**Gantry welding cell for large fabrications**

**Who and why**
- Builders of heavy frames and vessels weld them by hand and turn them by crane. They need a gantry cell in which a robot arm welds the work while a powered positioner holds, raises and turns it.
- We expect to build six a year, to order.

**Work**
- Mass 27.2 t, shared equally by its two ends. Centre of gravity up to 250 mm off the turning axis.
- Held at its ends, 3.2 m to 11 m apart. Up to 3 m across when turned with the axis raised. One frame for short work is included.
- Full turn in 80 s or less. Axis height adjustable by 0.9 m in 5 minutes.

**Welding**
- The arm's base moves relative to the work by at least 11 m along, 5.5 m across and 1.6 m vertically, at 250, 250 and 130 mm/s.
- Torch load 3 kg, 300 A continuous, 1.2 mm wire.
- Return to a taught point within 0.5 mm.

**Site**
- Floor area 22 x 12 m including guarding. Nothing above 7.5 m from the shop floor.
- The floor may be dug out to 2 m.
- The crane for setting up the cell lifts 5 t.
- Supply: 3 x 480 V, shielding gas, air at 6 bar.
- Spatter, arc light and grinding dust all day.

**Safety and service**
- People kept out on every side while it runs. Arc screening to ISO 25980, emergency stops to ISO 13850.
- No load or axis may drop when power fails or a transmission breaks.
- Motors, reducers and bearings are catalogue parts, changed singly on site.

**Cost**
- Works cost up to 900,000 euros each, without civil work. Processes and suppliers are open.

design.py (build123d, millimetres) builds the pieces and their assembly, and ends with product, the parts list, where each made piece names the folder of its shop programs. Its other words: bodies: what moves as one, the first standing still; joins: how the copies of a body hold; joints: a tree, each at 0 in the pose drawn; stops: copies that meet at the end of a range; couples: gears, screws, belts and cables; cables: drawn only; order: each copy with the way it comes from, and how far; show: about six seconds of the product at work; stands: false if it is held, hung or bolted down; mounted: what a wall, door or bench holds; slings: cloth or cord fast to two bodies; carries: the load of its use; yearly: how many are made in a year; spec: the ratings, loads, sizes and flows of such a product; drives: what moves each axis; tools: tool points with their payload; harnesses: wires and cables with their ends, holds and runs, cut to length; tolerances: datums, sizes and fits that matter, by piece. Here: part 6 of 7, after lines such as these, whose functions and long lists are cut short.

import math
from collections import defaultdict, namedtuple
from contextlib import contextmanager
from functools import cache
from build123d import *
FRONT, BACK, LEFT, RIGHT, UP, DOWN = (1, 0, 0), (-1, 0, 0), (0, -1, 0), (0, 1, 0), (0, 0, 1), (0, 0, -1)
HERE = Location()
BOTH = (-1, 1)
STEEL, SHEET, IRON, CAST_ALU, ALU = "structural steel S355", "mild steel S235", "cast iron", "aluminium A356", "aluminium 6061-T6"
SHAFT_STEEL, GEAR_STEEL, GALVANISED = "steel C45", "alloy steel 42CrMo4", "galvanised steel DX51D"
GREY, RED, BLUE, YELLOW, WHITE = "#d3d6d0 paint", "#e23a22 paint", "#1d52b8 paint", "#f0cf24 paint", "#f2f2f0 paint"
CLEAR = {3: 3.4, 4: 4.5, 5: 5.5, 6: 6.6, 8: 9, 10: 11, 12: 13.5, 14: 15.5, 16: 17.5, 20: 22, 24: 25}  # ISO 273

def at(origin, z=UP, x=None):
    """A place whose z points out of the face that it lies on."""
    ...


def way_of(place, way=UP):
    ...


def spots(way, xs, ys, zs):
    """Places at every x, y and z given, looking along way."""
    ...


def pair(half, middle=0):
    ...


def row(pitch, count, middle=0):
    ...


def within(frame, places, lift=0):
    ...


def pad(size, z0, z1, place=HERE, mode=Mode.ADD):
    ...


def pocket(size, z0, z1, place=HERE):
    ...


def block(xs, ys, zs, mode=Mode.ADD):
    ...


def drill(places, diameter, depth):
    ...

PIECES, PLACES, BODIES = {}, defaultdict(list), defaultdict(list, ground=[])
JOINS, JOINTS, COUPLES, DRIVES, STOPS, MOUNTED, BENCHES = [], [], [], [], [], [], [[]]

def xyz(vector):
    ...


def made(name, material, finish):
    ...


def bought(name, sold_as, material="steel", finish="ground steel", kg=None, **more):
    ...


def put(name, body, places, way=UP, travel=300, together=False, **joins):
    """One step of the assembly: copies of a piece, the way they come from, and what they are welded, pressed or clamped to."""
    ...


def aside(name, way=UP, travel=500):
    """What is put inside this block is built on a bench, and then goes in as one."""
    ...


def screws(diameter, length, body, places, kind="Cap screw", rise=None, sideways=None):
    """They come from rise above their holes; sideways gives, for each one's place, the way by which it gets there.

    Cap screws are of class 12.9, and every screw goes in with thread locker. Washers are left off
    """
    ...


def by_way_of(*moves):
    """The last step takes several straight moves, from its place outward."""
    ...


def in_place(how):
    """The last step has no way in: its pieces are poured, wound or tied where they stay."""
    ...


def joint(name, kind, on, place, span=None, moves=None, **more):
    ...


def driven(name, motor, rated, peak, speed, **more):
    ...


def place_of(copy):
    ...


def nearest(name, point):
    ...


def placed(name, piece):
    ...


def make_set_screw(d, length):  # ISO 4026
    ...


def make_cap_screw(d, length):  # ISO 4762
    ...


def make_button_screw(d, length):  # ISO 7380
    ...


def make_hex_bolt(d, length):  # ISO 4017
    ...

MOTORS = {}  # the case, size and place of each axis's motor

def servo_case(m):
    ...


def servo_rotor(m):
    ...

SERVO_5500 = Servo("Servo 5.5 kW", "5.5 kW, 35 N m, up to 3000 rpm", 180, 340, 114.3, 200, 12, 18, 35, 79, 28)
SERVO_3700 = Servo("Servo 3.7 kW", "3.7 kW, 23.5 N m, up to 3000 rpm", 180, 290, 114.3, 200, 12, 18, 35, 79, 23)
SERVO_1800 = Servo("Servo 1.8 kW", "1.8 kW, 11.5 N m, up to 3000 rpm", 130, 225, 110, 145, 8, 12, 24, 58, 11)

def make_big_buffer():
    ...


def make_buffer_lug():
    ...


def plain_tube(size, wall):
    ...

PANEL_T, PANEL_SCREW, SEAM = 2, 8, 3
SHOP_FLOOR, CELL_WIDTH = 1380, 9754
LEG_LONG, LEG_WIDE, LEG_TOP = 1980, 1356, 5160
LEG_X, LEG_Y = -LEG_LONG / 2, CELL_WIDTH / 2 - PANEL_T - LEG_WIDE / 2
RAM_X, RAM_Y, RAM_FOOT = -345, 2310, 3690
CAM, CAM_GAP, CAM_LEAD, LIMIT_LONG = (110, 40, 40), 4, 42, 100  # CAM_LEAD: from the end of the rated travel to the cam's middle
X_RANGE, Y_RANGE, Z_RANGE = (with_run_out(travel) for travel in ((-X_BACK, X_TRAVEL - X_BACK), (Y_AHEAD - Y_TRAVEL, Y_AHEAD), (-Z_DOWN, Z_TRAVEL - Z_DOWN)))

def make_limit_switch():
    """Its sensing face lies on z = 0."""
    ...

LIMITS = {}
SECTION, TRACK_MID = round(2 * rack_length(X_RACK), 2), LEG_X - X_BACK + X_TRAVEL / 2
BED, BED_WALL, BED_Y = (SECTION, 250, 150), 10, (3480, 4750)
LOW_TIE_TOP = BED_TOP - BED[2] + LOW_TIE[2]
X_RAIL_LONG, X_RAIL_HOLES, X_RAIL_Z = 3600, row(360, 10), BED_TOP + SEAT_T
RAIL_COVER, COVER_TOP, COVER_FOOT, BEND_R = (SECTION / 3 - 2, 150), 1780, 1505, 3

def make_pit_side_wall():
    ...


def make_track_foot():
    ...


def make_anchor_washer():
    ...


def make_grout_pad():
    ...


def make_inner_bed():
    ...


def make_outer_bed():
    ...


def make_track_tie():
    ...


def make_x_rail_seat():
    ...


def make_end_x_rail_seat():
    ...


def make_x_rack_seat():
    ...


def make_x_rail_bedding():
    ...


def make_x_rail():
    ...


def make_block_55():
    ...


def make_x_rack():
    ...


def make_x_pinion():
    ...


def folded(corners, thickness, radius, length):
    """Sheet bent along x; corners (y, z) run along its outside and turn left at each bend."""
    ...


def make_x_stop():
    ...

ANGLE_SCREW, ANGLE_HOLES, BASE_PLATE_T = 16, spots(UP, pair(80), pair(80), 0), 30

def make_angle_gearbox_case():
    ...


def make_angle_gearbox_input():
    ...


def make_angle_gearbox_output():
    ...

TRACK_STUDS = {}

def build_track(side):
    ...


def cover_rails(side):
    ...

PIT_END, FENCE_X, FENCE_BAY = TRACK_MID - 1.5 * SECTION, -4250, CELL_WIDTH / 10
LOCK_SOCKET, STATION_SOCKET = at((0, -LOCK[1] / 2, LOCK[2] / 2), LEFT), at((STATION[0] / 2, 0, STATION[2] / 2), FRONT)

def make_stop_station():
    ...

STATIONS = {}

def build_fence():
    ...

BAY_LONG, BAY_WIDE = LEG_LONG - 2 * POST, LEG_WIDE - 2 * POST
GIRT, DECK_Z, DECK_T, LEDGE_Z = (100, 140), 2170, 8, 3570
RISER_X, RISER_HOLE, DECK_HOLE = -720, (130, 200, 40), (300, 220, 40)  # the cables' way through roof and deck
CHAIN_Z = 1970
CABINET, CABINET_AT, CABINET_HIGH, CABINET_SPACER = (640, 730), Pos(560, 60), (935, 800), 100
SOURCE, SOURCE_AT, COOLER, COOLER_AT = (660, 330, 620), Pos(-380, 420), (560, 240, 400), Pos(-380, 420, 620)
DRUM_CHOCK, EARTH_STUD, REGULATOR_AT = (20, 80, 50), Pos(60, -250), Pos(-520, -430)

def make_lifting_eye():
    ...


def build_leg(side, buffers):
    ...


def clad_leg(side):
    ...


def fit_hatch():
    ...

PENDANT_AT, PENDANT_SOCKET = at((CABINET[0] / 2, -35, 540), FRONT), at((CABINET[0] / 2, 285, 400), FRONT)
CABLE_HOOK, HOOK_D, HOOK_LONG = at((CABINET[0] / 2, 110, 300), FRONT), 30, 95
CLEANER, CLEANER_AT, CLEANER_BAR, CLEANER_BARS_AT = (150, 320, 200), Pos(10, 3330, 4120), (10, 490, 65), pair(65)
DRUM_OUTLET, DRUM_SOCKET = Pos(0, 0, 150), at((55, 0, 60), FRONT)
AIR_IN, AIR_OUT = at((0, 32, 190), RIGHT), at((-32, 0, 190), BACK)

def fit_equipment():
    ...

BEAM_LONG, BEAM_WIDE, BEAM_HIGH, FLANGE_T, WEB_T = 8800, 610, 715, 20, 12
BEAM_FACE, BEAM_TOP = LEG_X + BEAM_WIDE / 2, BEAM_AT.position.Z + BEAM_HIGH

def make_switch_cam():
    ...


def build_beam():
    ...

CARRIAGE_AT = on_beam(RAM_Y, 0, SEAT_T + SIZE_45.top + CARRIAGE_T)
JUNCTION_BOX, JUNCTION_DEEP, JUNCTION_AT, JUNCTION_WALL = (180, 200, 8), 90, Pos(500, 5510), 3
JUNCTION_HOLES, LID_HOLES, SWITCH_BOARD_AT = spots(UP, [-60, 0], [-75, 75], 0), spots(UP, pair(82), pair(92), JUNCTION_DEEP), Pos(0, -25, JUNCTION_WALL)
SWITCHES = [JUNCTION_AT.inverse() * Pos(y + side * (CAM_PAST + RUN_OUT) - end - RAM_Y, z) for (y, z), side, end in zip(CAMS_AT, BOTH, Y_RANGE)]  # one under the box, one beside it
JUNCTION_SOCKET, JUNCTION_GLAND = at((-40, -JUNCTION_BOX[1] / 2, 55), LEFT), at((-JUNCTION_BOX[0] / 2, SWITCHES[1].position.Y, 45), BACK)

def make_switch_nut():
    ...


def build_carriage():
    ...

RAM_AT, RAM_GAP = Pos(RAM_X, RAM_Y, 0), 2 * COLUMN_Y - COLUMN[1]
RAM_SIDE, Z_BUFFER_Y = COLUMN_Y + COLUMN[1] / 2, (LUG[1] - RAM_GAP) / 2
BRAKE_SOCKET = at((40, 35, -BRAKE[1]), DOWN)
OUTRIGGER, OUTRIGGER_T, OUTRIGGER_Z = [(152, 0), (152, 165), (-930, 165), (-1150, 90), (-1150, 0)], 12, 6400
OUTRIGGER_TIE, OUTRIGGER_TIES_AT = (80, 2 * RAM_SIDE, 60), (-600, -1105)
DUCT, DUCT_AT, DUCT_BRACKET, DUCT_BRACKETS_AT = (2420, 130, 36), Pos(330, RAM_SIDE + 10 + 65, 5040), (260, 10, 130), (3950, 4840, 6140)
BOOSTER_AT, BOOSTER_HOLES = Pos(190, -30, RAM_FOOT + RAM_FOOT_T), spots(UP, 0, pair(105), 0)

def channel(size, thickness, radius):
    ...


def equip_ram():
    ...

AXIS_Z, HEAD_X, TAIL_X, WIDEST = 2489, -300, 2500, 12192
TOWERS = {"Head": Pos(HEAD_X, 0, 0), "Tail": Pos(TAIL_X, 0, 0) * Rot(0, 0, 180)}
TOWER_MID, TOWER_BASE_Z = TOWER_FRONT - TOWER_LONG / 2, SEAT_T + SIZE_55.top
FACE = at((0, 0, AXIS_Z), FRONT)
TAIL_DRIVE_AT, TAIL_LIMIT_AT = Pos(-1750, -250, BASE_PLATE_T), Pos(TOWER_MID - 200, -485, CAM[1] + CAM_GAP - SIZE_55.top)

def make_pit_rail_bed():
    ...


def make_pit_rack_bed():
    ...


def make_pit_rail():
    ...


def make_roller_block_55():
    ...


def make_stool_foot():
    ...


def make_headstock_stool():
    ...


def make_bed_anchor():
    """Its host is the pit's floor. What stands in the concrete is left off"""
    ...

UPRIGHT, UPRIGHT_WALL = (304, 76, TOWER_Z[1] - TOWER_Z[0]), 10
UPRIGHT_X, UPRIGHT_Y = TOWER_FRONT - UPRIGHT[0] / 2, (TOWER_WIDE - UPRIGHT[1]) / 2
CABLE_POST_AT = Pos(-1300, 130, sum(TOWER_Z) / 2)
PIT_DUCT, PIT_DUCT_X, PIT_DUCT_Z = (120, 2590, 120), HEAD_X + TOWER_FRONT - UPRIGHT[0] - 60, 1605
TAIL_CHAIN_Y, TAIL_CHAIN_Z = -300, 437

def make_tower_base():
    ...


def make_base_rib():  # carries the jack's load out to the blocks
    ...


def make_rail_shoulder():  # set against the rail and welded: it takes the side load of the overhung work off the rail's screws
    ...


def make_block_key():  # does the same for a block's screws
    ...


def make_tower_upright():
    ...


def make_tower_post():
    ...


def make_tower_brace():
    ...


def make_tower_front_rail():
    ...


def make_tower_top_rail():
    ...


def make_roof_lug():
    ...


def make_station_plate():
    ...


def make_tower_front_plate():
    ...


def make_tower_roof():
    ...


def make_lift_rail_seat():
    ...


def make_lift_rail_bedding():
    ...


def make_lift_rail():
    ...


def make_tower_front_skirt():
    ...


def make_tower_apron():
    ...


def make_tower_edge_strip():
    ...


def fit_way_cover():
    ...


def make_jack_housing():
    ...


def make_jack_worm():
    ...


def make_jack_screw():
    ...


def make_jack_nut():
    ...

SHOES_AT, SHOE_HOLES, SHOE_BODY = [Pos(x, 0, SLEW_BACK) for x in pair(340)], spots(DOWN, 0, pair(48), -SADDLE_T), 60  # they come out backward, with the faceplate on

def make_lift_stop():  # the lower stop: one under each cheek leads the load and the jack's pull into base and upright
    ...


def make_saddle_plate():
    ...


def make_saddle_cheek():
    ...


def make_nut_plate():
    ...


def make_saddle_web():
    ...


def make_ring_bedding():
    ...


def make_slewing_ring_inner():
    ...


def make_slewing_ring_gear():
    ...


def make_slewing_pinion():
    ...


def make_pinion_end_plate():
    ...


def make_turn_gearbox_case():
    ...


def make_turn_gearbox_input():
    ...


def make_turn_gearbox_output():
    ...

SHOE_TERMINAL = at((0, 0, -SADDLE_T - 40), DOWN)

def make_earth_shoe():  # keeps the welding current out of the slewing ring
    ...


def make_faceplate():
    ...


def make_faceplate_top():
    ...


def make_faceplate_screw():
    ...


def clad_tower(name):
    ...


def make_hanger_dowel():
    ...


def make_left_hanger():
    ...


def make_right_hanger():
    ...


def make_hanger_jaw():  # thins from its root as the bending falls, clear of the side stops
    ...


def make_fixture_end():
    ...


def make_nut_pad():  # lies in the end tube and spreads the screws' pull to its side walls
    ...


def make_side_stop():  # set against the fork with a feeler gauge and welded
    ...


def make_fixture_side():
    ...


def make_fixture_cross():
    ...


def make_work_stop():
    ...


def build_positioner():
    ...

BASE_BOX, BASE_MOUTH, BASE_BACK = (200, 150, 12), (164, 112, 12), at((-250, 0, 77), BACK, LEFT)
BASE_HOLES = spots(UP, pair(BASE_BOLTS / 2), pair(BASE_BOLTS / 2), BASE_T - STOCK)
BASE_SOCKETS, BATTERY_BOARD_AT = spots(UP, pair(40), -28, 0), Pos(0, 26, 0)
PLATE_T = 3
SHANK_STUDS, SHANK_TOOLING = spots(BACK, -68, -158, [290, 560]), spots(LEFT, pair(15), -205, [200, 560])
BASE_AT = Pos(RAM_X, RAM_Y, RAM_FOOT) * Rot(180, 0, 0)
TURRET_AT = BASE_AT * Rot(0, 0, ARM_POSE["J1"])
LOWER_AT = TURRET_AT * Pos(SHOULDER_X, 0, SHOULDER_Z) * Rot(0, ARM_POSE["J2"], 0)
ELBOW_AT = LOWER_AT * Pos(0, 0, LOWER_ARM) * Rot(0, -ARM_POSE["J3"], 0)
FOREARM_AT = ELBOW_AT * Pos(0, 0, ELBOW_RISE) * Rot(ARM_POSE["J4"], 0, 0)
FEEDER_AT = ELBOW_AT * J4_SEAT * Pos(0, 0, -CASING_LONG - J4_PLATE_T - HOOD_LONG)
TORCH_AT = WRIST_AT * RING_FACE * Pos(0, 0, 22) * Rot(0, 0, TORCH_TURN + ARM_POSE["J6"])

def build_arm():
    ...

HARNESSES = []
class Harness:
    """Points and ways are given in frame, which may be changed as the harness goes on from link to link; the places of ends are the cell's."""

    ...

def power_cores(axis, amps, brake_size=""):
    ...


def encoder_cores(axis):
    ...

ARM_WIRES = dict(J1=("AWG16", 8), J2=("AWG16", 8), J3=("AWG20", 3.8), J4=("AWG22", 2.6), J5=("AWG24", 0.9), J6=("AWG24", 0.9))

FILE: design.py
def wire_arm():
    h = Harness("Arm", "@forearm", BASE_AT)
    inlets = []
    for k, (what, count) in enumerate((("power", 36), ("signal", 24))):
        back = BASE_AT * BASE_BACK * BASE_SOCKETS[k] * at((0, 0, -11), DOWN)
        contacts = within(back, spots(UP, row(3.4, count // 6), row(3.4, 6), 0))
        inlets.append(h.end(what, f"Base socket-{k + 1}", "solder", back, pins={str(n + 1): xyz(contact.position) for n, contact in enumerate(contacts)}))
    h.ends["battery"] = {"board": "Battery board-1", "ref": "J1"}
    base = h.hold("base", "Tie stud-3", (-100, 0, 56), FRONT)
    for inlet in (*inlets, "battery"):
        h.run(inlet, [], base)
    way = h.via((-30, 0, 62), (0, 0, 115))
    h.frame = TURRET_AT
    turret, shoulder = h.hold("turret", "Tie stud-1", (0, 105, 305), RIGHT), h.hold("shoulder", "Tie stud-2", (60, 92, 551), FRONT)
    h.run(base, way + h.via((0, 0, 270), (0, 35, 312)), turret, cover="braid")
    for plug, z in zip(h.motor("J1", ("M23 6", "M17 6")), (345, 380)):
        h.run(turret, h.via((-55, 205, z)), plug, cover="braid")
    for plug, y in zip(h.motor("J2", ("M23 6", "M17 6")), (165, 215)):
        h.run(turret, h.via((-35, y, 345)), plug, cover="braid")
    h.run(turret, h.via((-8, 138, 335), (-18, 125, 440), (5, 95, 535)), shoulder, cover="braid")
    way = h.via((115, 100, 540), (150, 70, 507), (150, -90, 505))
    h.frame = LOWER_AT
    shank = h.hold("shank", "Tie stud-6", (0, -165, 380), UP)
    h.run(shoulder, way + h.via((0, -138, 35), (0, -142, 130)), shank, cover="braid")
    way = h.via((0, -142, 680), (0, -142, 730), (0, -100, 760))
    h.frame = ELBOW_AT
    elbow = h.hold("elbow", "Tie stud-7", (9.5, 45, 65), UP)
    h.run(shank, way + h.via((0, 15, 0), (6, 42, 20)), elbow, cover="braid")
    for plug, y in zip(h.motor("J3", ("M23 6", "M17 6"), fitted_in_place=True), (115, 155)):
        h.run(elbow, h.via((5, 80, 88), (-15, y, 125), (-50, y, 165)), plug, cover="braid")
    window = h.via((12, 75, 88), (12, 98, 125), (5, 92, 172))
    for plug, x in zip(h.motor("J4", ("Micro-Fit 2x3", "JST GH 6"), fitted_in_place=True), (11, -19)):
        h.run(elbow, window + h.via((x, 40, 160)), plug, cover="braid")
    way = window + h.via((-5, 55, 188), (20, 18, 192))
    h.frame = FOREARM_AT
    forearm = h.hold("forearm", "Tie stud-8", (486, -24, -35), FRONT)
    h.run(elbow, way + h.via((70, 10, -5), (175, 10, -5), (330, 0, -30)), forearm, cover="braid")
    for axis in ("J5", "J6"):
        for plug in h.motor(axis, ("Micro-Fit 2x3", "JST GH 6"), fitted_in_place=True):
            h.run(forearm, h.via((499, -22, 0)) if axis == "J6" else [], plug)
    for n, (axis, (size, amps)) in enumerate(ARM_WIRES.items()):
        for k, (net, colour, load) in enumerate(power_cores(axis, amps)):
            h.wires.append([net, f"power.{6 * n + k + 1}", f"{axis} power.{k + 1}", f"{size if k < 4 else 'AWG26'} {colour} PTFE flex", load])
        h.cable("4x0.14 screened twisted pair robot cable", 3.4, "signal", axis + " encoder", encoder_cores(axis)[:4])
        for k, (net, colour, load) in enumerate(encoder_cores(axis)[4:]):
            h.wires.append([net, f"battery.{2 * n + k + 1}", f"{axis} encoder.{k + 5}", f"AWG26 {colour} PTFE flex", load])

    h = Harness("Torch cable", "Wire feeder-1", FOREARM_AT)
    feeder, torch = (h.end(key, copy, "fitting", place, pitch=8, amps=500, mm2=25, fitted_in_place=True) for key, copy, place in (("feeder", "Wire feeder-1", FEEDER_AT), ("torch", "Collision sensor-1", TORCH_AT * at((0, 0, -3), DOWN))))
    h.run(feeder, h.via((120, 0, 0), (544, 0, 0), (800, 0, -45), (915, 0, 20)), torch)
    h.cable("1x25 water-cooled robot cable", 11, feeder, torch, [("WELD+", "black", WELD_AMPS)])  # a copper rope in the hose of the returning water
    for kind, d in (("PU hose 6x4", 6), ("PU hose 6x4", 6), ("steel wire liner hose", 4.5)):  # cold water, gas, welding wire
        h.cable(kind, d, feeder, torch)
    h.cable("2x0.14 robot cable", 3, feeder, torch, [("COLLISION_A", "yellow", 0.02), ("COLLISION_B", "green", 0.02)])


TRAY, TRAY_ARM, TIE_LUG, TIE_SLOT = (2300, 300, 50), (340, 50, 50), (50, 90, 4), (30, 12, 3)
Chain = namedtuple("Chain", "width height pitch length offset drop bundle")  # offset, drop: of its foot from its head, toward the bend and across
CHAIN_WALL, CHAIN_BRACKET, CHAIN_TIE = 1.5, (200, 110, 10), -80
X_CHAIN_AT, TAIL_CHAIN_AT = Pos(LEG_X - BAY_LONG / 2 + 20, LEG_Y, CHAIN_Z) * Rot(0, 0, 180), Pos(TAIL_X + 2100, TAIL_CHAIN_Y, TAIL_CHAIN_Z)
X_CHAIN = Chain(100, 84, 91, 7371, -5530, CHAIN_Z - LOW_TIE_TOP - 44.5, 73.5)
TAIL_CHAIN = Chain(64, 56, 67, 5695, 4700, TAIL_CHAIN_Z - 30.5, 47)
BEAM_TRAY_X, BEAM_TRAY_Z, PIT_DUCT_WALL = -1590, 5312, 5
Y_CHAIN, Y_CHAIN_AT = Chain(80, 72, 91, 6552, 2480, 660, 59), at((-1500.5, -360, BEAM_TRAY_Z + 48), DOWN, RIGHT)
MOTOR_CABLES = {SERVO_5500: ("M40 6", 16, 21, 42), SERVO_3700: ("M40 6", 6, 15, 23), SERVO_1800: ("M23 6", 2.5, 12, 13)}  # plug, mm2, diameter, amps
WELD_AMPS = 330
WIRE_CONDUIT = 20  # the wire runs on rollers: 950 degrees of bends multiply its drag by less than 2.5, and it is pushed at the drum
TROUGH_PLAY, TROUGH_FOOT, LUG_ROOM = 2, 30, 110  # the trough stops short of the lug at the chain's foot
TROUGHS = {"Main": (X_CHAIN, 175), "Tail": (TAIL_CHAIN, 88)}  # the upper run glides between two sides of this height: on the lower run, and past the chain's foot on a shelf


@made("Cable tray", GALVANISED, "zinc steel")
def make_cable_tray():
    with BuildPart() as tray:
        channel(TRAY, PANEL_T, BEND_R)
    return tray.part


def trough_side_section(name):
    return [(-TROUGH_FOOT, 0), (0, 0), (0, TROUGHS[name][1])]


def trough_side(name):
    with BuildPart() as side:
        folded(trough_side_section(name), PANEL_T, BEND_R, TRAY[0])
    return side.part


def glide_shelf_size(name):
    return TRAY[0], TROUGHS[name][0].width + 2 * TROUGH_PLAY, TROUGHS[name][0].height


def glide_shelf(name):
    with BuildPart() as shelf:
        channel(glide_shelf_size(name), PANEL_T, BEND_R)
    return shelf.part


@made("Main trough side", GALVANISED, "zinc steel")
def make_main_trough_side():
    return trough_side("Main")


@made("Tail trough side", GALVANISED, "zinc steel")
def make_tail_trough_side():
    return trough_side("Tail")


@made("Main glide shelf", GALVANISED, "zinc steel")
def make_main_glide_shelf():
    return glide_shelf("Main")


@made("Tail glide shelf", GALVANISED, "zinc steel")
def make_tail_glide_shelf():
    return glide_shelf("Tail")


@made("Tray arm", SHEET, GREY)
def make_tray_arm():
    return plain_tube(TRAY_ARM, 3)


@made("Tie lug", SHEET, GREY)
def make_tie_lug():
    with BuildPart() as lug:
        block(pair(TIE_LUG[0] / 2), (0, TIE_LUG[1]), pair(TIE_LUG[2] / 2))
        fillet(lug.edges().filter_by(Axis.Z).sort_by(Axis.Y)[-2:], 5)
        for y in row(20, 4, TIE_LUG[1] / 2):
            pocket(TIE_SLOT, *pair(TIE_LUG[2] / 2), Pos(0, y))
    return lug.part


def chain_screws(z, way=DOWN):
    return spots(way, -20, pair(22), z)


@made("Chain bracket", SHEET, GREY)
def make_chain_bracket():
    with BuildPart() as bracket:
        pad(CHAIN_BRACKET[:2], 0, CHAIN_BRACKET[2], Pos(-30, 0))
        drill(chain_screws(0), 6, CHAIN_BRACKET[2])
    return bracket.part


def first_run(c):
    return (c.length - math.pi * c.drop / 2 + c.offset) / 2


def energy_chain(c):
    """From its head at the origin along +x, round the bend and back."""
    radius, upper = c.drop / 2, first_run(c)
    with BuildPart() as chain:
        with BuildLine(Plane.XZ) as path:
            Line((0, 0), (upper, 0))
            ThreePointArc((upper, 0), (upper + radius, -radius), (upper, -c.drop))
            Line((upper, -c.drop), (c.offset, -c.drop))
        with BuildSketch(Plane.YZ):
            Rectangle(c.width, c.height)
            Rectangle(c.width - 2 * CHAIN_WALL, c.height - 2 * CHAIN_WALL, mode=Mode.SUBTRACT)
        sweep()
        way, halves = Wire(path.edges()), 2 * c.length // c.pitch
        stations = [Plane(way @ (k / halves), x_dir=way % (k / halves), z_dir=RIGHT) for k in range(1, halves)]
        with Locations(stations[::2]):  # open between the crossbars
            Box(0.7 * c.pitch, 2 * c.height, 0.8 * c.width, mode=Mode.SUBTRACT)
        with Locations(stations[1::2]):  # pivots
            Cylinder(c.height / 5, c.width, mode=Mode.SUBTRACT)
        block((-40, 0), pair(c.width / 2), (c.height / 2 - CHAIN_WALL, c.height / 2))
        drill(chain_screws(c.height / 2, UP), CLEAR[6], CHAIN_WALL)
    return chain.part


@bought("Main energy chain", "energy chain 100 x 84, R225, 81 links", "PA6", "black plastic", 19, flexible=True)
def make_main_energy_chain():
    return energy_chain(X_CHAIN)


@bought("Beam energy chain", "energy chain 80 x 72, R150, 72 links", "PA6", "black plastic", 14, flexible=True)
def make_beam_energy_chain():
    return energy_chain(Y_CHAIN)


@bought("Tail energy chain", "energy chain 64 x 56, R200, 85 links", "PA6", "black plastic", 8, flexible=True)
def make_tail_energy_chain():
    return energy_chain(TAIL_CHAIN)


@made("Pit duct", SHEET, GREY)
def make_pit_duct():
    with BuildPart() as duct:
        Box(*PIT_DUCT)
        block((PIT_DUCT_WALL - PIT_DUCT[0] / 2, PIT_DUCT[0]), pair(PIT_DUCT[1]), pair(PIT_DUCT[2] / 2 - PIT_DUCT_WALL), Mode.SUBTRACT)
    return duct.part


def fit_trough(name, place, shelf):
    """One length, on the floor of the trays."""
    trays = sorted({nearest("Cable tray", (place * Pos(x, 0)).position) for x in pair(TRAY[0] / 4)})
    if shelf:
        put(name + " glide shelf", "ground", place * at((0, 0, glide_shelf_size(name)[2]), DOWN), weld=trays)
        by_way_of((0, 0, 2), (2 * TRAY[0], 0, 0))
    put(name + " trough side", "ground", [place * Rot(0, 0, turn) * Pos(0, -glide_shelf_size(name)[1] / 2) for turn in (0, 180)], weld=trays)
    by_way_of((0, 0, 2), (2 * TRAY[0], 0, 0))


def fit_trays():
    for x in row(TRAY[0] + 1, 3, 400) + row(TRAY[0] + 1, 2, 6700):  # the cables leave through the gap
        put("Cable tray", "ground", Pos(x, LEG_Y, LOW_TIE_TOP), FRONT, 2 * TRAY[0], weld=sorted({nearest("Low track tie", (end, LEG_Y, LOW_TIE_TOP)) for end in pair(500, x)}))
        past_foot = x > X_CHAIN_AT.position.X - X_CHAIN.offset
        fit_trough("Main", Pos(x if past_foot else x - LUG_ROOM, LEG_Y, LOW_TIE_TOP + PANEL_T), past_foot)
    for y, webs in zip(row(TRAY[0] + 1, 3), ("End web-1", "Middle web-1", "End web-2")):
        arms = put("Tray arm", "gantry", spots(UP, BEAM_FACE - BEAM_WIDE - TRAY_ARM[0] / 2, pair(650, y), BEAM_TRAY_Z - TRAY_ARM[2] / 2), BACK, weld=webs)
        put("Cable tray", "gantry", at((BEAM_TRAY_X, y, BEAM_TRAY_Z), UP, RIGHT), weld=arms)
    for x in [-TRAY[0] / 2, *row(TRAY[0] + 1, 6, 7350)]:
        MOUNTED.append(put("Cable tray", "ground", Pos(x, TAIL_CHAIN_Y, 0), FRONT, 5000))  # their floor plugs are left off
    for x in row(TRAY[0] + 1, 2, 6300) + row(TRAY[0] + 1, 2, 11650):
        fit_trough("Tail", Pos(x, TAIL_CHAIN_Y, PANEL_T), x < TAIL_CHAIN_AT.position.X + TAIL_CHAIN.offset)


def tie_lug(h, key, host, point, along, way, high, bundle, *brought):
    """A lug that is welded on host and stands out along way; the bundle passes its side at point, high above the host's face. brought: the moves of its way in."""
    beside = Vector(along).cross(Vector(way))
    foot = Vector(point) - Vector(way) * high - beside * (bundle + math.copysign(TIE_LUG[2], bundle)) / 2
    place, host = h.frame * at(foot, beside, along), host if "-" in host else nearest(host, h.via(point)[0])
    lug = put("Tie lug", body_of(host), place, way_of(place, RIGHT), 20, weld=host)
    if brought:
        by_way_of(way_of(place, RIGHT) * 2, *brought)
    return h.hold(key, lug, point, along)


def chain_run(h, name, c, place, host, foot_host="Cable tray", spare=0.5):
    """The chain with its bracket on host, and the bundle through it, tied at both ends. spare lies between its foot and foot_host."""
    h.frame, body, radius = place, body_of(host), c.drop / 2
    bracket = put("Chain bracket", body, place * Pos(0, 0, c.height / 2), way_of(place, BACK), weld=host)
    y = (c.width - c.bundle) / 2 - CHAIN_WALL
    head = tie_lug(h, name + " chain head", bracket, (CHAIN_TIE, y, 0), FRONT, DOWN, c.height / 2, -c.bundle)
    foot = tie_lug(h, name + " chain foot", foot_host, (c.offset + CHAIN_TIE / 2, y, -c.drop), FRONT, UP, c.height / 2 + spare, c.bundle + 2 * CHAIN_WALL + 1)
    put(name + " energy chain", body, place)
    in_place("threaded")  # clipped together link by link
    screws(6, 10, body, within(place, chain_screws(c.height / 2 - CHAIN_WALL)), "Button screw")
    h.run(head, h.via((first_run(c), y, 0), (first_run(c) + radius, y, -radius), (first_run(c), y, -c.drop)), foot, chain=True)
    h.frame = HERE
    return head, foot


def body_of(copy):
    return next(body for body, copies in BODIES.items() if copy in copies)


def controller_plug(h, key, y, z, by="heavy-duty"):
    cabinet_copy = "Controller-1" if z < DECK_Z + CABINET_HIGH[0] else "Add-on cabinet-1"
    return h.end(key, cabinet_copy, by, at((LEG_X + CABINET_AT.position.X - CABINET[0] / 2, y, z), BACK, UP), keyed="coding pins " + key, **({"amps": 70} if by == "heavy-duty" else {}))


def source_plug(h, key, by, x, z, **more):
    copy, width = ("Welding source-1", SOURCE[1]) if z < DECK_Z + SOURCE[2] else ("Torch cooler-1", COOLER[1])
    return h.end(key, copy, by, at((x, LEG_Y + SOURCE_AT.position.Y - width / 2, z), LEFT), **more)


def servo_cables(h, axis, hold, points=()):
    """The two cables of an external axis, from its plug on the controller; they leave the bundle at hold."""
    plug, mm2, d, amps = MOTOR_CABLES[MOTORS[axis][1]]
    power, encoder = h.motor(axis, (plug, "M17 6"))
    net = axis.upper().replace(" ", "_")
    h.cable(f"6x{mm2} screened robot cable", d, axis, power, power_cores(net, amps, " 1 mm2"))
    h.cable("6x1 screened robot cable", 8, axis, encoder, encoder_cores(net))
    for end in (power, encoder):
        h.run(hold, h.via(*points), end)


def signal_cable(h, key, copy, socket, start, nets, hold, points, amps=0.05):
    """From the plug start on the controller to an M12 socket; it leaves the bundle at hold."""
    h.run(hold, h.via(*points), h.end(key, copy, "M12 4" if len(nets) < 5 else "M12 8", socket, keyed="sleeve " + key))
    h.cable(f"{len(nets)}x0.34 robot cable", 5 if len(nets) < 5 else 6, start, key, [(net, colour, amps) for net, colour in zip(nets, ("brown", "white", "blue", "black", "grey", "pink"))])


def limit_cable(h, axis, start, hold, points):
    switch = h.end(axis + " limit", LIMITS[axis], "lead", place_of(LIMITS[axis]) * Pos(0, 0, LIMIT_LONG))
    h.run(hold, h.via(*points), switch)
    h.cable("3x0.34 robot cable", 5, start, switch, [("+24V", "brown", 0.05), (axis.upper().replace(" ", "_") + "_LIMIT", "black", 0.02), ("GND", "blue", 0.05)])

def stop_cable(h, name, hold, points):
    signal_cable(h, name + " stop", STATIONS[name], place_of(STATIONS[name]) * STATION_SOCKET, "safety", [f"{name.upper()}_STOP_{pin}" for pin in ("1A", "1B", "2A", "2B")], hold, points)


def wire_tower(h, name, entry, low, high, back):
    """low, high, back: the points by which the cables leave the entry for the lift's motor, the saddle and the stop button."""
    h.frame = TOWERS[name]
    stop_cable(h, name, entry, [*back, (-2100, 320, 1390)])
    servo_cables(h, name + " lift", entry, [*low, (-1500, -110, 800), (-1150, -110, 740)])
    post = tie_lug(h, name + " post", "Tower post", (-1280, 10, 2100), DOWN, LEFT, 70, -53, way_of(h.frame, BACK) * 1100)
    saddle = tie_lug(h, name + " saddle", "Saddle web", (-832.5, 10, 2560), UP, BACK, 80, 53)
    h.run(entry, h.via(*high, (-1680, 40, 1950), (-1620, 10, 2260), (-1460, 10, 2350), (-1320, 10, 2270)), post, cover="ties")
    h.run(post, h.via((-1260, 10, 1900), (-1060, 10, 1750), (-860, 10, 1920)), saddle, cover="conduit 40")
    servo_cables(h, name + " turn", saddle)
    h.ends[name + " turn encoder"]["after"] = MOTORS[name + " turn"][0]
    limit_cable(h, name + " lift", "safety", saddle, [(-810, 150, 2900), (-640, 200, 2950), (-475, 250, 2880), (-465, 340, 2760)])
    for shoe, side in zip(within(h.frame * FACE, SHOES_AT), BOTH):
        stud, key = shoe * SHOE_TERMINAL, f"{name} shoe {'left' if side < 0 else 'right'}"
        bolt = nearest("Hex bolt M10x16", stud.position)
        h.end(key, bolt, "ring M10", at(stud.position, UP, tuple(way_of(stud))), after=bolt)
        h.run(saddle, h.via((-800, side * 250, 2830), (-640, side * 300, 2860), (-400, side * 330, 2800), (-250, side * 340, 2620)), key)
        h.wires.append(["WELD-", f"return.{len(h.wires) + 1}", key + ".1", "70 mm2 black flex", WELD_AMPS / 4])


def wire_floor():
    h = Harness("Floor")
    gather = h.hold("gather", None, (-1300, LEG_Y, 2380), DOWN)
    for key, y in zip(("Head lift", "Head turn", "Tail lift", "Tail turn", "Tail travel", "supply", "safety"), row(80, 7, 4210)):
        h.run(controller_plug(h, key, y, 2950), [], gather, **({"cover": "ties"} if key == "safety" else {}))
    for key, by, x, more in (("return", "screw", -1150, {"pitch": 25}), ("weld supply", "M40 4", -1290, {}), ("gas in", "fitting", -1370, {})):
        h.run(source_plug(h, key, by, x, 2720, **more), [], gather, **({"cover": "ties"} if more else {}))
    h.run(h.end("air in", "Air regulator-1", "fitting", place_of("Air regulator-1") * AIR_IN), h.via((-1480, 3980, 2450), (-1360, 4130, 2540)), gather)
    leg, last = chain_run(h, "Main", X_CHAIN, X_CHAIN_AT, "Cross girt-5")
    h.holds[leg]["after"] = h.holds[leg]["tie"]
    h.run(gather, h.via((-1320, LEG_Y, DECK_Z), (-1460, LEG_Y - 10, CHAIN_Z + 30)), leg, cover="ties")
    ties, z = [TRACK_MID + SECTION * k / 8 for k in (-1, -3, -5, -7, -11)], LOW_TIE_TOP + 44
    turn = h.via((ties[0] + 100, LEG_Y - 30, z), (ties[0] + 260, LEG_Y - 200, z))
    for k, x in enumerate(ties):
        last, before = tie_lug(h, f"sleeper {k + 1}", "Low track tie", (x, LEG_Y - 380, z), BACK, UP, z - LOW_TIE_TOP, X_CHAIN.bundle), last
        h.run(before, [] if k else turn, last, cover="ties")
    outside = h.end("shop", None, "open", at((PIT_END - 500, LEG_Y + 400, SHOP_FLOOR + 30), LEFT))
    h.run(last, [], outside)
    for end in ("supply", "weld supply"):
        h.cable("4x16 robot cable", 20, outside, end, [("L1", "brown", 40), ("L2", "black", 40), ("L3", "grey", 40), ("PE", "green-yellow", 0)])
    h.cable("PU hose 8x6", 8, outside, "gas in")
    h.cable("PU hose 10x7", 10, outside, "air in")
    post = place_of("Gate post-2").position
    low, high = (tie_lug(h, key, "Gate post-2", (post.X - 65, post.Y + 12, z), UP, BACK, 40, -11) for key, z in (("gate post foot", 1620), ("gate post", 2120)))
    h.run(last, h.via((PIT_END - 100, 3840, 1440), (-3700, 3500, 1390), (-4150, 2750, 1390), (post.X - 65, post.Y + 60, 1440)), low, cover="conduit 16")
    h.run(low, [], high, cover="conduit 16")
    stop_cable(h, "Gate", high, [(post.X - 60, post.Y + 110, 2400), (post.X - 55, post.Y + 160, 2690)])
    signal_cable(h, "gate lock", "Gate lock-1", place_of("Gate lock-1") * LOCK_SOCKET, "safety", ("+24V", "GATE_1", "GND", "GATE_2", "GATE_LOCK"), high, [], 0.3)
    mouth, root = (tie_lug(h, key, "Pit duct-1", (PIT_DUCT_X + 15, y, PIT_DUCT_Z), LEFT, BACK, 40, 63) for key, y in (("duct mouth", 2850), ("duct root", 800)))
    h.run(last, h.via((PIT_END - 100, 3780, 1500), (PIT_END - 280, 3540, 1470), (PIT_END - 100, 3300, 1415), (-2400, 3285, 1415), (-1500, 3285, 1420), (-1050, 3220, 1560)), mouth, cover="ties")
    h.run(mouth, [], root, cover="ties")
    h.frame = TOWERS["Head"]
    arm = put("Tray arm", "ground", h.frame * Pos(CABLE_POST_AT.position.X, 350, PIT_DUCT_Z - 55) * Rot(0, 0, 90), BACK, 1100, weld="Tower post-3")
    head = tie_lug(h, "Head entry", arm, (CABLE_POST_AT.position.X, 565, PIT_DUCT_Z), BACK, RIGHT, 45, -63, (0, 250, 0))
    h.run(root, h.via((-600, 650, PIT_DUCT_Z), (-760, 575, PIT_DUCT_Z)), head, cover="ties")
    wire_tower(h, "Head", head, [(-1650, 450, 1480), (-1720, 100, 1050)], [(-1620, 470, 1630), (-1720, 220, 1720)], [(-1650, 480, 1560), (-1920, 330, 1450)])
    h.frame = HERE
    hole = (TOWERS["Head"] * TAIL_DRIVE_AT * Pos(0, 0, TOWER_BASE_Z - BASE_PLATE_T / 2)).position  # free, as the headstock has no travel drive
    last, way = head, h.via((-2000, 480, 1480), (-2250, 100, 1000), (-2250, -220, 400), hole, (-1800, -260, 30), (-700, -290, 30))
    post = put("Tray arm", "tailstock", TAIL_CHAIN_AT * Pos(-30, -65, (TAIL_CHAIN.height - TRAY_ARM[0]) / 2) * Rot(0, 90, 0), weld="Tower base-2")
    tail, foot = chain_run(h, "Tail", TAIL_CHAIN, TAIL_CHAIN_AT, post)
    for k, x in enumerate((600, 4400, 8600)):
        last, before = tie_lug(h, f"floor {k + 1}", "Cable tray", (x, TAIL_CHAIN_Y - 110, 26), FRONT, UP, 24, TAIL_CHAIN.bundle, (350, 0, 0), (0, 0, 100)), last
        h.run(before, [] if k else way, last, cover="ties")
    h.run(last, [], foot, cover="ties")
    h.frame = TOWERS["Tail"]
    servo_cables(h, "Tail travel", tail, [(-1650, 380, 250), (-1440, 280, 330)])
    limit_cable(h, "Tail travel", "safety", tail, [(-1750, 230, 470), (-1520, -250, 470), (-1410, -460, 350)])
    wire_tower(h, "Tail", tail, [(-1780, 200, 520), (-1680, 0, 720)], [(-1800, 260, 520), (-1700, 150, 900)], [(-1820, 280, 540), (-1880, 240, 1100)])


def wire_bridge():
    h = Harness("Bridge")
    riser_x, ledge_x, tray_z = LEG_X + RISER_X - 15, LEG_X - BAY_LONG / 2 + GIRT[0] + 45, Y_CHAIN_AT.position.Z
    ledge = tie_lug(h, "ledge", "Cross girt-4", (ledge_x, LEG_Y, LEDGE_Z), UP, FRONT, 45, 60, (0, 0, 200))
    for key, y in zip(("X near", "Y", "Z", "arm power", "arm signal", "inputs"), row(80, 6, 4170)):
        h.run(controller_plug(h, key, y, 3250), [], ledge)
    for end in (source_plug(h, "weld", "heavy-duty", -1600, 2650, amps=200, mm2=95), source_plug(h, "gas out", "fitting", -1500, 2720), source_plug(h, "water", "fitting", -1580, 2950, pitch=20),
                h.end("air out", "Air regulator-1", "fitting", place_of("Air regulator-1") * AIR_OUT)):
        h.run(end, [], ledge, **({"cover": "ties"} if end == "weld" else {}))
    roof = tie_lug(h, "roof", "End header", (riser_x, LEG_Y, 5050), UP, FRONT, 75, 60, (0, 0, -200))
    tray, middle = (tie_lug(h, key, "Cable tray", (BEAM_TRAY_X - 95, y, tray_z), LEFT, UP, 46, -63) for key, y in (("tray", 3350), ("tray middle", -300)))
    h.run(ledge, [], roof, cover="ties")
    h.run(roof, h.via((riser_x, LEG_Y - 20, 5260), (riser_x, 3950, 5420)), tray, cover="ties")
    h.run(tray, [], middle, cover="ties")
    drum = h.end("drum", "Drum booster-1", "fitting", place_of("Drum booster-1") * DRUM_OUTLET)
    eaves = tie_lug(h, "eaves", "Leg roof", (LEG_X - 900, 3950, LEG_TOP + 70), LEFT, UP, 70, WIRE_CONDUIT)
    h.run(drum, h.via((-2250, 4490, 4300), (-2080, 4380, 5020)), eaves)
    h.run(eaves, [], tray)
    over, corner = (tie_lug(h, key, "Leg roof", (x, y, LEG_TOP + 30), along, UP, 30, 10) for key, x, y, along in (("over the roof", -1300, 4780, FRONT), ("roof corner", -110, 3700, LEFT)))
    h.run(roof, h.via((riser_x, LEG_Y + 40, 5240), (-1620, 4680, 5230)), over)
    h.run(over, h.via((-500, 4740, 5190), (-160, 4200, 5190)), corner)
    h.run(corner, h.via((-60, 3530, 5190), (25, 3475, 5060)), h.end("cleaner air", "Torch cleaner-1", "fitting", CLEANER_AT * Pos(20, 140, CLEANER[2] / 2)), cover="grey conduit 14")
    h.cable("PU hose 10x7", 10, "air out", "cleaner air")
    near_tray = tie_lug(h, "near tray", "Cable tray", (BEAM_TRAY_X - 120, -3350, tray_z - 26), LEFT, UP, 20, -23)
    near_roof = tie_lug(h, "near roof", "End header", (riser_x, -LEG_Y, 5050), DOWN, FRONT, 75, 23, (0, 0, -200))
    near_ledge = tie_lug(h, "near ledge", "Cross girt-1", (ledge_x, -LEG_Y, LEDGE_Z), DOWN, FRONT, 45, 23, (0, 0, 200))
    h.run(middle, [], near_tray)
    h.run(near_tray, h.via((riser_x, -3950, 5400), (riser_x, 20 - LEG_Y, 5260)), near_roof)
    h.run(near_roof, [], near_ledge)
    servo_cables(h, "X near", near_ledge, [(-1600, -LEG_Y, 2600), (-1400, 30 - LEG_Y, DECK_Z), (-1400, 100 - LEG_Y, 1950)])
    limit_cable(h, "X near", "X near", near_ledge, [(-1600, -20 - LEG_Y, 2600), (-1400, -40 - LEG_Y, DECK_Z), (-1300, -4400, 1950), (-1040, -4620, 1900)])

    hanger = put("Tray arm", "ram", RAM_AT * Pos(OUTRIGGER_TIES_AT[1] + 15, -230, OUTRIGGER_Z + 15 - TRAY_ARM[0] / 2) * Rot(0, 90, 0), RIGHT, weld="Outrigger tie-2")
    head, foot = chain_run(h, "Beam", Y_CHAIN, Y_CHAIN_AT, nearest("Cable tray", Y_CHAIN_AT.position), hanger, 19)
    h.run(middle, h.via((BEAM_TRAY_X - 100, -560, tray_z), (BEAM_TRAY_X, -680, tray_z), (BEAM_TRAY_X + 105, -570, tray_z)), head, cover="ties")
    h.frame = RAM_AT
    outrigger = tie_lug(h, "outrigger", "Outrigger tie", (OUTRIGGER_TIES_AT[1] - 20, -230, OUTRIGGER_Z + 155), RIGHT, UP, 80, -87)
    trough = tie_lug(h, "trough", "Cable trough", (-330, 372, OUTRIGGER_Z + 69), FRONT, UP, 70, Y_CHAIN.bundle)
    side, bracket = RAM_SIDE + 75, "Duct bracket"
    top, mid, low = (tie_lug(h, key, bracket, (260, side, z), DOWN, RIGHT, 65, -d) for key, z, d in zip(("duct top", "duct middle", "duct foot"), DUCT_BRACKETS_AT[::-1], (Y_CHAIN.bundle, 53, 32)))
    h.run(foot, h.via((-1144, -480, 6040), (-1135, -690, 6290), (-1125, -480, 6540)), outrigger, cover="conduit 66")
    h.run(outrigger, h.via((-1125, 100, 6560), (-1090, 290, 6570), (-950, 375, 6510)), trough, cover="ties")
    h.run(trough, h.via((50, 360, 6520), (230, 340, 6380)), top, cover="ties")
    servo_cables(h, "Z", top, [(265, 270, 6290), (300, 60, 6330), (260, -90, 6290)])
    h.run(top, [], mid, cover="ties")
    h.run(mid, [], low, cover="ties")
    loop = tie_lug(h, "ram loop", bracket, (208, side, DUCT_BRACKETS_AT[1]), DOWN, RIGHT, 65, -34)
    h.run(top, h.via((225, side, 5700)), loop, cover="ties")
    arm = put("Tray arm", "carriage", CARRIAGE_AT * at((575, 5235, TRAY_ARM[0] / 2), FRONT, UP), FRONT, weld="Carriage plate-1")
    carriage = tie_lug(h, "carriage", arm, (192, 533, 5235), UP, FRONT, 68, -40)
    h.run(loop, h.via((208, 325, 4300), (200, 434, 4060), (192, 543, 4300)), carriage, cover="conduit 25")
    servo_cables(h, "Y", carriage, [(160, 470, 5550)])
    box = h.end("box", "Junction box-1", "M12 4", CARRIAGE_AT * JUNCTION_AT * JUNCTION_SOCKET * Pos(0, 0, 20), after="Junction box-1")
    h.run(carriage, h.via((130, 500, 5370), (0, 465, 5290), (-100, 460, 5270)), box)
    h.cable("4x0.34 robot cable", 6, "inputs", box, SWITCH_CORES)
    limit_cable(h, "Z", "inputs", carriage, [(170, 550, 5540), (0, 570, 5680), (-100, 520, 5690)])
    brake = h.end("screw brake", "Screw brake-1", "M12 4", place_of("Screw brake-1") * BRAKE_SOCKET, keyed="sleeve screw brake", after="Screw brake-1")
    h.run(low, h.via((245, 300, 3810), (190, 170, 3750), (100, 115, 3745)), brake)
    h.cable("2x0.75 robot cable", 6, "Z", brake, [("SCREW_BRAKE", "brown", 1.7), ("0V_BRAKE", "blue", 1.7)])
    for k, (what, d) in enumerate((("power", 18), ("signal", 13))):
        plug = h.end("base " + what, f"Base socket-{k + 1}", "M40", BASE_AT * BASE_BACK * BASE_SOCKETS[k] * Pos(0, 0, PLATE_T + 22), keyed="coded insert " + what)
        h.run(low, h.via((200, 380, 3680), (-250, 380, 3580), (-560 + 60 * k, 180, 3620)), plug)
        h.cable(f"arm {what} robot cable", d, "arm " + what, plug, amps=8 - 7 * k)
    booster = h.end("booster", "Wire booster-1", "M12 4", RAM_AT * BOOSTER_AT * Pos(0, 90, 270))
    inlet = h.end("booster inlet", "Wire booster-1", "fitting", RAM_AT * BOOSTER_AT * Pos(0, 30, 270))
    for end in (booster, inlet):
        h.run(mid, h.via((255, 270, 4600)), end)
    h.cable("2x0.75 robot cable", 6, "inputs", booster, [("BOOSTER+", "brown", 2.5), ("BOOSTER-", "blue", 2.5)])
    h.cable("roller wire conduit hose", WIRE_CONDUIT, drum, inlet)

    foot = tie_lug(h, "ram foot", "Ram foot", (-150, 365, RAM_FOOT + 15), DOWN, RIGHT, 75, -38)
    h.run(mid, h.via((180, 420, 4550), (-120, 380, 4000)), foot, cover="sleeve")
    way = h.via((-330, 370, 3420), (-720, 320, 3300), (-660, 270, 2990), (-400, 250, 2880), (-100, 170, 3000))
    h.frame = LOWER_AT
    upper, lower = (h.hold(key, f"Tie stud-{k + 4}", (-93, -183, stud.position.Z), UP) for k, (key, stud) in enumerate(zip(("arm top", "arm foot"), SHANK_STUDS)))
    h.run(foot, way, upper, cover="sleeve")
    h.run(upper, [], lower, cover="sleeve")
    h.frame = ELBOW_AT
    feeder, hoses = h.end("feeder", "Wire feeder-1", "heavy-duty", FEEDER_AT * at((0, -50, -215), DOWN), amps=200, mm2=95), h.end("feeder hoses", "Wire feeder-1", "fitting", FEEDER_AT * at((0, 50, -215), DOWN), pitch=20)
    for end in (feeder, hoses):
        h.run(lower, h.via((-330, -190, -40), (-540, -110, 90)), end)
    h.cable("6x0.75 robot cable", 9, "weld", feeder, [("FEED+", "brown", 2.5), ("FEED-", "blue", 2.5), ("TACHO+", "white", 0.02), ("TACHO-", "grey", 0.02), ("COLLISION_A", "yellow", 0.02), ("COLLISION_B", "green", 0.02)])
    h.wires.extend(["WELD+", f"weld.{pin}", f"feeder.{pin}", "95 mm2 black flex", WELD_AMPS / 3] for pin in (7, 8, 9))
    for start in ("gas out", "water", "water"):
        h.cable("PU hose 8x6", 8, start, hoses)


COIL = [(0, -430), (-135, -330), (-120, -90), (0, HOOK_D / 2 + 6), (120, -90), (135, -330)]  # one turn of the pendant's cable
SWITCH_CORES = [("+24V", "brown", 0.1), ("GND", "blue", 0.1), ("Y_LEFT", "black", 0.02), ("Y_RIGHT", "white", 0.02)]


def wire_small_leads():
    h = Harness("Far drive", "Controller-1")
    servo_cables(h, "X far", controller_plug(h, "X far", 4130, 2500), [(-1150, 4130, 2450), (-1290, 4125, DECK_Z), (-1340, 4090, 1950)])
    limit_cable(h, "X far", "X far", "X far", [(-1150, 4160, 2430), (-1270, 4250, DECK_Z), (-1230, 4420, 1950), (-1040, 4620, 1900)])
    h.ends["X far encoder"]["after"] = MOTORS["X far"][0]

    h = Harness("Pendant", frame=Pos(LEG_X, LEG_Y, DECK_Z) * CABINET_AT)
    start, end = h.end("controller", "Controller-1", "M23 12", h.frame * PENDANT_SOCKET), h.end("pendant", "Pendant-1", "lead", h.frame * PENDANT_AT * at((0, -145, 25), LEFT))
    h.frame *= CABLE_HOOK  # 8 m of cable, coiled on the hook
    coil = [(x, y, 12 + 12 * (turn + k / len(COIL))) for turn in range(6) for k, (x, y) in enumerate(COIL)]
    h.run(start, h.via((215, 20, 130), (190, -200, 60), *coil, (-20, -440, 100), (-165, -250, 80)), end)
    h.cable("10x0.25 screened cable", 8, start, end, [(net, colour, 0.5) for net, colour in zip(("+24V", "GND", "STOP_1A", "STOP_1B", "STOP_2A", "STOP_2B", "ENABLE_1", "ENABLE_2", "DATA+", "DATA-"), "red blue white brown grey pink black violet yellow green".split())])

    h = Harness("Frame earth")
    stud = Pos(LEG_X, LEG_Y, DECK_Z) * EARTH_STUD
    start, end = h.end("controller", "Controller-1", "screw", stud * at((CABINET_AT.position.X - CABINET[0] / 2 - EARTH_STUD.position.X, 0, 60), BACK)), h.end("deck", nearest("Hex bolt M8x12", stud.position), "ring M8", at(stud.position, FRONT, UP))
    h.run(start, [], end)
    h.wires.append(["PE", start + ".1", end + ".1", "16 mm2 green-yellow flex", 0])

    for name, (first, *others) in TRACK_STUDS.items():
        for k, studs in enumerate(([first], others[:2], others[2:])):  # from the shop's earth bar, and across each joint
            h = Harness(f"Track earth {name} {k + 1}")
            ends = [h.end(f"stud {n + 1}", nearest("Hex bolt M8x12", stud.position), "ring M8", at(stud.position, way, UP)) for n, (stud, way) in enumerate(zip(studs[::-1], (BACK, FRONT)))]
            if not k:
                ends.append(h.end("shop", None, "open", at((PIT_END - 500, first.position.Y, SHOP_FLOOR + 10), FRONT)))
            h.run(ends[0], [], ends[1])
            h.wires.append(["PE", ends[0] + ".1", ends[1] + ".1", "16 mm2 green-yellow flex", 0])

    h = Harness("Drum booster")
    start, end = controller_plug(h, "controller", 3980, 2350, "M12 4"), h.end("booster", "Drum booster-1", "M12 4", place_of("Drum booster-1") * DRUM_SOCKET)
    h.run(start, h.via((-1050, 3990, 2200), (-1600, 4020, 2180), (-1820, 4330, 2180), (-1980, 4367, 2182), (-2030, 4367, 2300), (-2030, 4420, 3000)), end)
    h.cable("2x0.75 cable", 6, start, end, [("PUSH+", "brown", 2.5), ("PUSH-", "blue", 2.5)])

    h = Harness("Flow switch")
    start, end = controller_plug(h, "controller", 4560, 3040, "M12 4"), h.end("cooler", "Torch cooler-1", "M12 4", place_of("Torch cooler-1") * at((COOLER[0] / 2, -40, 320), FRONT))
    h.run(start, [], end)
    h.cable("2x0.5 cable", 5, start, end, [("+24V", "brown", 0.1), ("WATER_FLOWS", "white", 0.1)])

    h = Harness("Cleaner")
    start, end = controller_plug(h, "controller", 3960, 3900, "M12 4"), h.end("cleaner", "Torch cleaner-1", "M12 4", CLEANER_AT * at((75, CLEANER[1] / 2, 0), RIGHT))
    h.run(start, h.via((-860, 3860, 3950), (-700, 3780, 4050), (-20, 3770, 4120), (75, 3670, 4120)), end)
    h.cable("4x0.5 cable", 6, start, end, [("+24V", "brown", 1), ("GND", "blue", 1), ("CLEAN", "black", 0.1), ("CLAMPED", "white", 0.1)])

    h = Harness("Weld control")
    start, end = controller_plug(h, "controller", 4540, 2850, "RJ45"), h.end("source", "Welding source-1", "RJ45", at((LEG_X + SOURCE_AT.position.X + SOURCE[0] / 2, 4540, 2720), FRONT))
    h.run(start, [], end)
    h.cable("Cat6", 6, start, end)

    h = Harness("Cooler supply")
    start, end = source_plug(h, "source", "M17 3", -1440, 2560), source_plug(h, "cooler", "lead", -1440, 2900)
    h.run(start, [], end)
    h.cable("3x1 cable", 7, start, end, [("L", "brown", 2), ("N", "blue", 2), ("PE", "green-yellow", 0)])

    h = Harness("Switches", "Switch board-1", CARRIAGE_AT * JUNCTION_AT)
    h.ends["board"] = {"board": "Switch board-1", "ref": "J1"}
    h.run(h.end("socket", "Junction box-1", "solder", h.frame * JUNCTION_SOCKET * at((0, 0, -JUNCTION_WALL), DOWN), pitch=2.5), [], "board")
    h.wires.extend([net, f"socket.{k + 1}", f"board.{k + 1}", "AWG24 " + colour, amps] for k, (net, colour, amps) in enumerate(SWITCH_CORES))
    for k, switch in enumerate(SWITCHES):
        h = Harness(f"Cam switch {k + 1}", "Switch board-1", h.frame)
        h.ends["board"] = {"board": "Switch board-1", "ref": f"J{k + 2}", "keyed": f"numbered sleeve {k + 1}"}
        h.run(h.end("switch", f"Cam switch-{k + 1}", "lead", h.frame * switch * Pos(0, 0, 8), pitch=1.6), h.via(*((JUNCTION_GLAND * Pos(0, 0, z)).position for z in (30, -15) if k)), "board", cover="sleeve")
        h.wires.extend([net, f"switch.{n + 1}", f"board.{n + 1}", "AWG24 " + colour, 0.03] for n, (net, colour) in enumerate((("SENSE_24V", "brown"), ("GND", "blue"), (SWITCH_CORES[k + 2][0], "black"))))


def wire_liner():
    """The Bowden liner that leads the welding wire from the booster to the feeder."""
    outlet, inlet = RAM_AT * BOOSTER_AT * at((45, 60, 190), FRONT), FEEDER_AT * Pos(0, 0, -250)
    loop = [("ram", (400, 250, 3820), (0, 1, -0.4)), ("ram", (330, 490, 3550), DOWN), ("elbow", (340, 610, 2750), (-0.1, 0.1, -1)), ("elbow", (60, 620, 2070), (-1, -0.4, -0.8)), ("elbow", (-260, 250, 2090), (-0.2, -1, 0.8))]
    through = [("ram", outlet), *((body, RAM_AT * at(point, way)) for body, point, way in loop), ("elbow", inlet)]
    return {"d": 10, "finish": "black plastic", "through": [[body, xyz(place.position), xyz(way_of(place))] for body, place in through]}


def wire_cell():
    put("Pit duct", "ground", Pos(PIT_DUCT_X, UPRIGHT_Y - UPRIGHT[1] / 2 + PIT_DUCT[1] / 2, PIT_DUCT_Z) * Rot(0, 0, 180), weld="Tower upright-2")
    by_way_of((-10, 100, 0), (-1400, 0, 0))
    wire_arm()
    wire_floor()
    wire_bridge()
    wire_small_leads()
    for harness in HARNESSES:
        harness.setdefault("after", f"Tie lug-{len(PLACES['Tie lug'])}")


# ======================================================================================================================
# The cell, in the order in which it is put up
# ======================================================================================================================
def build_gantry():
    motors = [build_leg(side, build_track(side)) for side in BOTH]
    joint("X", "slide", "ground", at((LEG_X, BED_Y[0], X_RAIL_Z), FRONT), X_RANGE, "gantry")
    driven("X", motors[1], 24000, 33000, 282)  # both legs are driven, geared together in the controller; the far motor is listed with the force of the two
    build_beam()
    fit_equipment()
    build_carriage()
    equip_ram()
    with aside("arm", DOWN, 100):
        build_arm()
    screws(16, 50, "ram", within(BASE_AT, BASE_HOLES))


def close_up():
    put("Junction box lid", "carriage", CARRIAGE_AT * JUNCTION_AT, FRONT, 100)
    screws(4, 12, "carriage", within(CARRIAGE_AT * JUNCTION_AT, LID_HOLES, 4))
    for side in BOTH:
        clad_leg(side)
        cover_rails(side)
    for name in TOWERS:
        clad_tower(name)
    fit_hatch()
    fit_way_cover()


build_positioner()
build_gantry()
build_fence()
fit_trays()
wire_cell()
close_up()
if __name__ == "__main__":
    assembly = Compound(children=[
        *placed("Pit rail bed", make_pit_rail_bed()),  # Pit rail bed
        *placed("Pit rack bed", make_pit_rack_bed()),  # Pit rack bed
        *placed("Stool foot", make_stool_foot()),  # Stool foot
        *placed("Headstock stool", make_headstock_stool()),  # Headstock stool
        *placed("Bed anchor", make_bed_anchor()),  # Bed anchor
        *placed("Switch cam", make_switch_cam()),  # Switch cam
        *placed("Pit rail", make_pit_rail()),  # Pit rail
        *placed("Cap screw M14x45", make_cap_screw(14, 45)),  # Cap screw M14x45
        *placed("X rack", make_x_rack()),  # X rack
        *placed("Cap screw M8x45", make_cap_screw(8, 45)),  # Cap screw M8x45
        *placed("Tower base", make_tower_base()),  # Tower base
        *placed("Base rib", make_base_rib()),  # Base rib
        *placed("Tower upright", make_tower_upright()),  # Tower upright
        *placed("Tower post", make_tower_post()),  # Tower post
        *placed("Tower front rail", make_tower_front_rail()),  # Tower front rail
        *placed("Tower brace", make_tower_brace()),  # Tower brace
        *placed("Lift rail seat", make_lift_rail_seat()),  # Lift rail seat
        *placed("Rail shoulder", make_rail_shoulder()),  # Rail shoulder
        *placed("Lift stop", make_lift_stop()),  # Lift stop
        *placed("Tower top rail", make_tower_top_rail()),  # Tower top rail
        *placed("Roof lug", make_roof_lug()),  # Roof lug
        *placed("Buffer lug", make_buffer_lug()),  # Buffer lug
        *placed("Station plate", make_station_plate()),  # Station plate
        *placed("Cap screw M14x50", make_cap_screw(14, 50)),  # Cap screw M14x50
        *placed("Tower front skirt", make_tower_front_skirt()),  # Tower front skirt
        *placed("Tower apron", make_tower_apron()),  # Tower apron
        *placed("Tower edge strip", make_tower_edge_strip()),  # Tower edge strip
        *placed("Button screw M8x12", make_button_screw(8, 12)),  # Button screw M8x12
        *placed("Stop station", make_stop_station()),  # Stop station
        *placed("Button screw M6x12", make_button_screw(6, 12)),  # Button screw M6x12
        *placed("Lift rail bedding", make_lift_rail_bedding()),  # Lift rail bedding
        *placed("Lift rail", make_lift_rail()),  # Lift rail
        *placed("Jack housing", make_jack_housing()),  # Jack housing
        *placed("Jack screw", make_jack_screw()),  # Jack screw
        *placed("Jack nut", make_jack_nut()),  # Jack nut
        *placed("Jack worm", make_jack_worm()),  # Jack worm
        *placed("Servo 3.7 kW case", servo_case(SERVO_3700)),  # Servo 3.7 kW case
        *placed("Servo 3.7 kW rotor", servo_rotor(SERVO_3700)),  # Servo 3.7 kW rotor
        *placed("Cap screw M12x40", make_cap_screw(12, 40)),  # Cap screw M12x40
        *placed("Cap screw M20x55", make_cap_screw(20, 55)),  # Cap screw M20x55
        *placed("Block 55", make_block_55()),  # Block 55
        *placed("Saddle plate", make_saddle_plate()),  # Saddle plate
        *placed("Saddle cheek", make_saddle_cheek()),  # Saddle cheek
        *placed("Block key", make_block_key()),  # Block key
        *placed("Nut plate", make_nut_plate()),  # Nut plate
        *placed("Saddle web", make_saddle_web()),  # Saddle web
        *placed("Earth shoe", make_earth_shoe()),  # Earth shoe
        *placed("Turn gearbox case", make_turn_gearbox_case()),  # Turn gearbox case
        *placed("Turn gearbox output", make_turn_gearbox_output()),  # Turn gearbox output
        *placed("Turn gearbox input", make_turn_gearbox_input()),  # Turn gearbox input
        *placed("Cap screw M12x65", make_cap_screw(12, 65)),  # Cap screw M12x65
        *placed("Slewing pinion", make_slewing_pinion()),  # Slewing pinion
        *placed("Pinion end plate", make_pinion_end_plate()),  # Pinion end plate
        *placed("Hex bolt M12x30", make_hex_bolt(12, 30)),  # Hex bolt M12x30
        *placed("Servo 5.5 kW case", servo_case(SERVO_5500)),  # Servo 5.5 kW case
        *placed("Servo 5.5 kW rotor", servo_rotor(SERVO_5500)),  # Servo 5.5 kW rotor
        *placed("Cap screw M8x25", make_cap_screw(8, 25)),  # Cap screw M8x25
        *placed("Hex bolt M10x16", make_hex_bolt(10, 16)),  # Hex bolt M10x16
        *placed("Cap screw M14x60", make_cap_screw(14, 60)),  # Cap screw M14x60
        *placed("Cap screw M16x70", make_cap_screw(16, 70)),  # Cap screw M16x70
        *placed("Limit switch", make_limit_switch()),  # Limit switch
        *placed("Switch nut", make_switch_nut()),  # Switch nut
        *placed("Ring bedding", make_ring_bedding()),  # Ring bedding
        *placed("Slewing ring inner", make_slewing_ring_inner()),  # Slewing ring inner
        *placed("Slewing ring gear", make_slewing_ring_gear()),  # Slewing ring gear
        *placed("Cap screw M20x100", make_cap_screw(20, 100)),  # Cap screw M20x100
        *placed("Faceplate", make_faceplate()),  # Faceplate
        *placed("Faceplate top", make_faceplate_top()),  # Faceplate top
        *placed("Faceplate screw", make_faceplate_screw()),  # Faceplate screw
        *placed("Tower roof", make_tower_roof()),  # Tower roof
        *placed("Lifting eye", make_lifting_eye()),  # Lifting eye
        *placed("Tower front plate", make_tower_front_plate()),  # Tower front plate
        *placed("Hex bolt M16x35", make_hex_bolt(16, 35)),  # Hex bolt M16x35
        *placed("Cap screw M8x20", make_cap_screw(8, 20)),  # Cap screw M8x20
        *placed("Roller block 55", make_roller_block_55()),  # Roller block 55
        *placed("Angle gearbox case", make_angle_gearbox_case()),  # Angle gearbox case
        *placed("Angle gearbox output", make_angle_gearbox_output()),  # Angle gearbox output
        *placed("Angle gearbox input", make_angle_gearbox_input()),  # Angle gearbox input
        *placed("X pinion", make_x_pinion()),  # X pinion
        *placed("Cap screw M16x45", make_cap_screw(16, 45)),  # Cap screw M16x45
        *placed("X stop", make_x_stop()),  # X stop
        *placed("Big buffer", make_big_buffer()),  # Big buffer
        *placed("Hanger dowel", make_hanger_dowel()),  # Hanger dowel
        *placed("Left hanger", make_left_hanger()),  # Left hanger
        *placed("Hanger jaw", make_hanger_jaw()),  # Hanger jaw
        *placed("Cap screw M20x90", make_cap_screw(20, 90)),  # Cap screw M20x90
        *placed("Right hanger", make_right_hanger()),  # Right hanger
        *placed("Fixture end", make_fixture_end()),  # Fixture end
        *placed("Fixture side", make_fixture_side()),  # Fixture side
        *placed("Fixture cross", make_fixture_cross()),  # Fixture cross
        *placed("Nut pad", make_nut_pad()),  # Nut pad
        *placed("Side stop", make_side_stop()),  # Side stop
        *placed("Hex bolt M20x90", make_hex_bolt(20, 90)),  # Hex bolt M20x90
        *placed("Work stop", make_work_stop()),  # Work stop
        *placed("Cap screw M8x30", make_cap_screw(8, 30)),  # Cap screw M8x30
        *placed("Pit side wall", make_pit_side_wall()),  # Pit side wall
        *placed("Inner bed", make_inner_bed()),  # Inner bed
        *placed("Outer bed", make_outer_bed()),  # Outer bed
        *placed("Track tie", make_track_tie()),  # Track tie
        *placed("Track foot", make_track_foot()),  # Track foot
        *placed("End X rail seat", make_end_x_rail_seat()),  # End X rail seat
        *placed("X rack seat", make_x_rack_seat()),  # X rack seat
        *placed("Set screw M16x40", make_set_screw(16, 40)),  # Set screw M16x40
        *placed("Anchor washer", make_anchor_washer()),  # Anchor washer
        *placed("Hex bolt M20x110", make_hex_bolt(20, 110)),  # Hex bolt M20x110
        *placed("Grout pad", make_grout_pad()),  # Grout pad
        *placed("X rail seat", make_x_rail_seat()),  # X rail seat
        *placed("X rail bedding", make_x_rail_bedding()),  # X rail bedding
        *placed("X rail", make_x_rail()),  # X rail
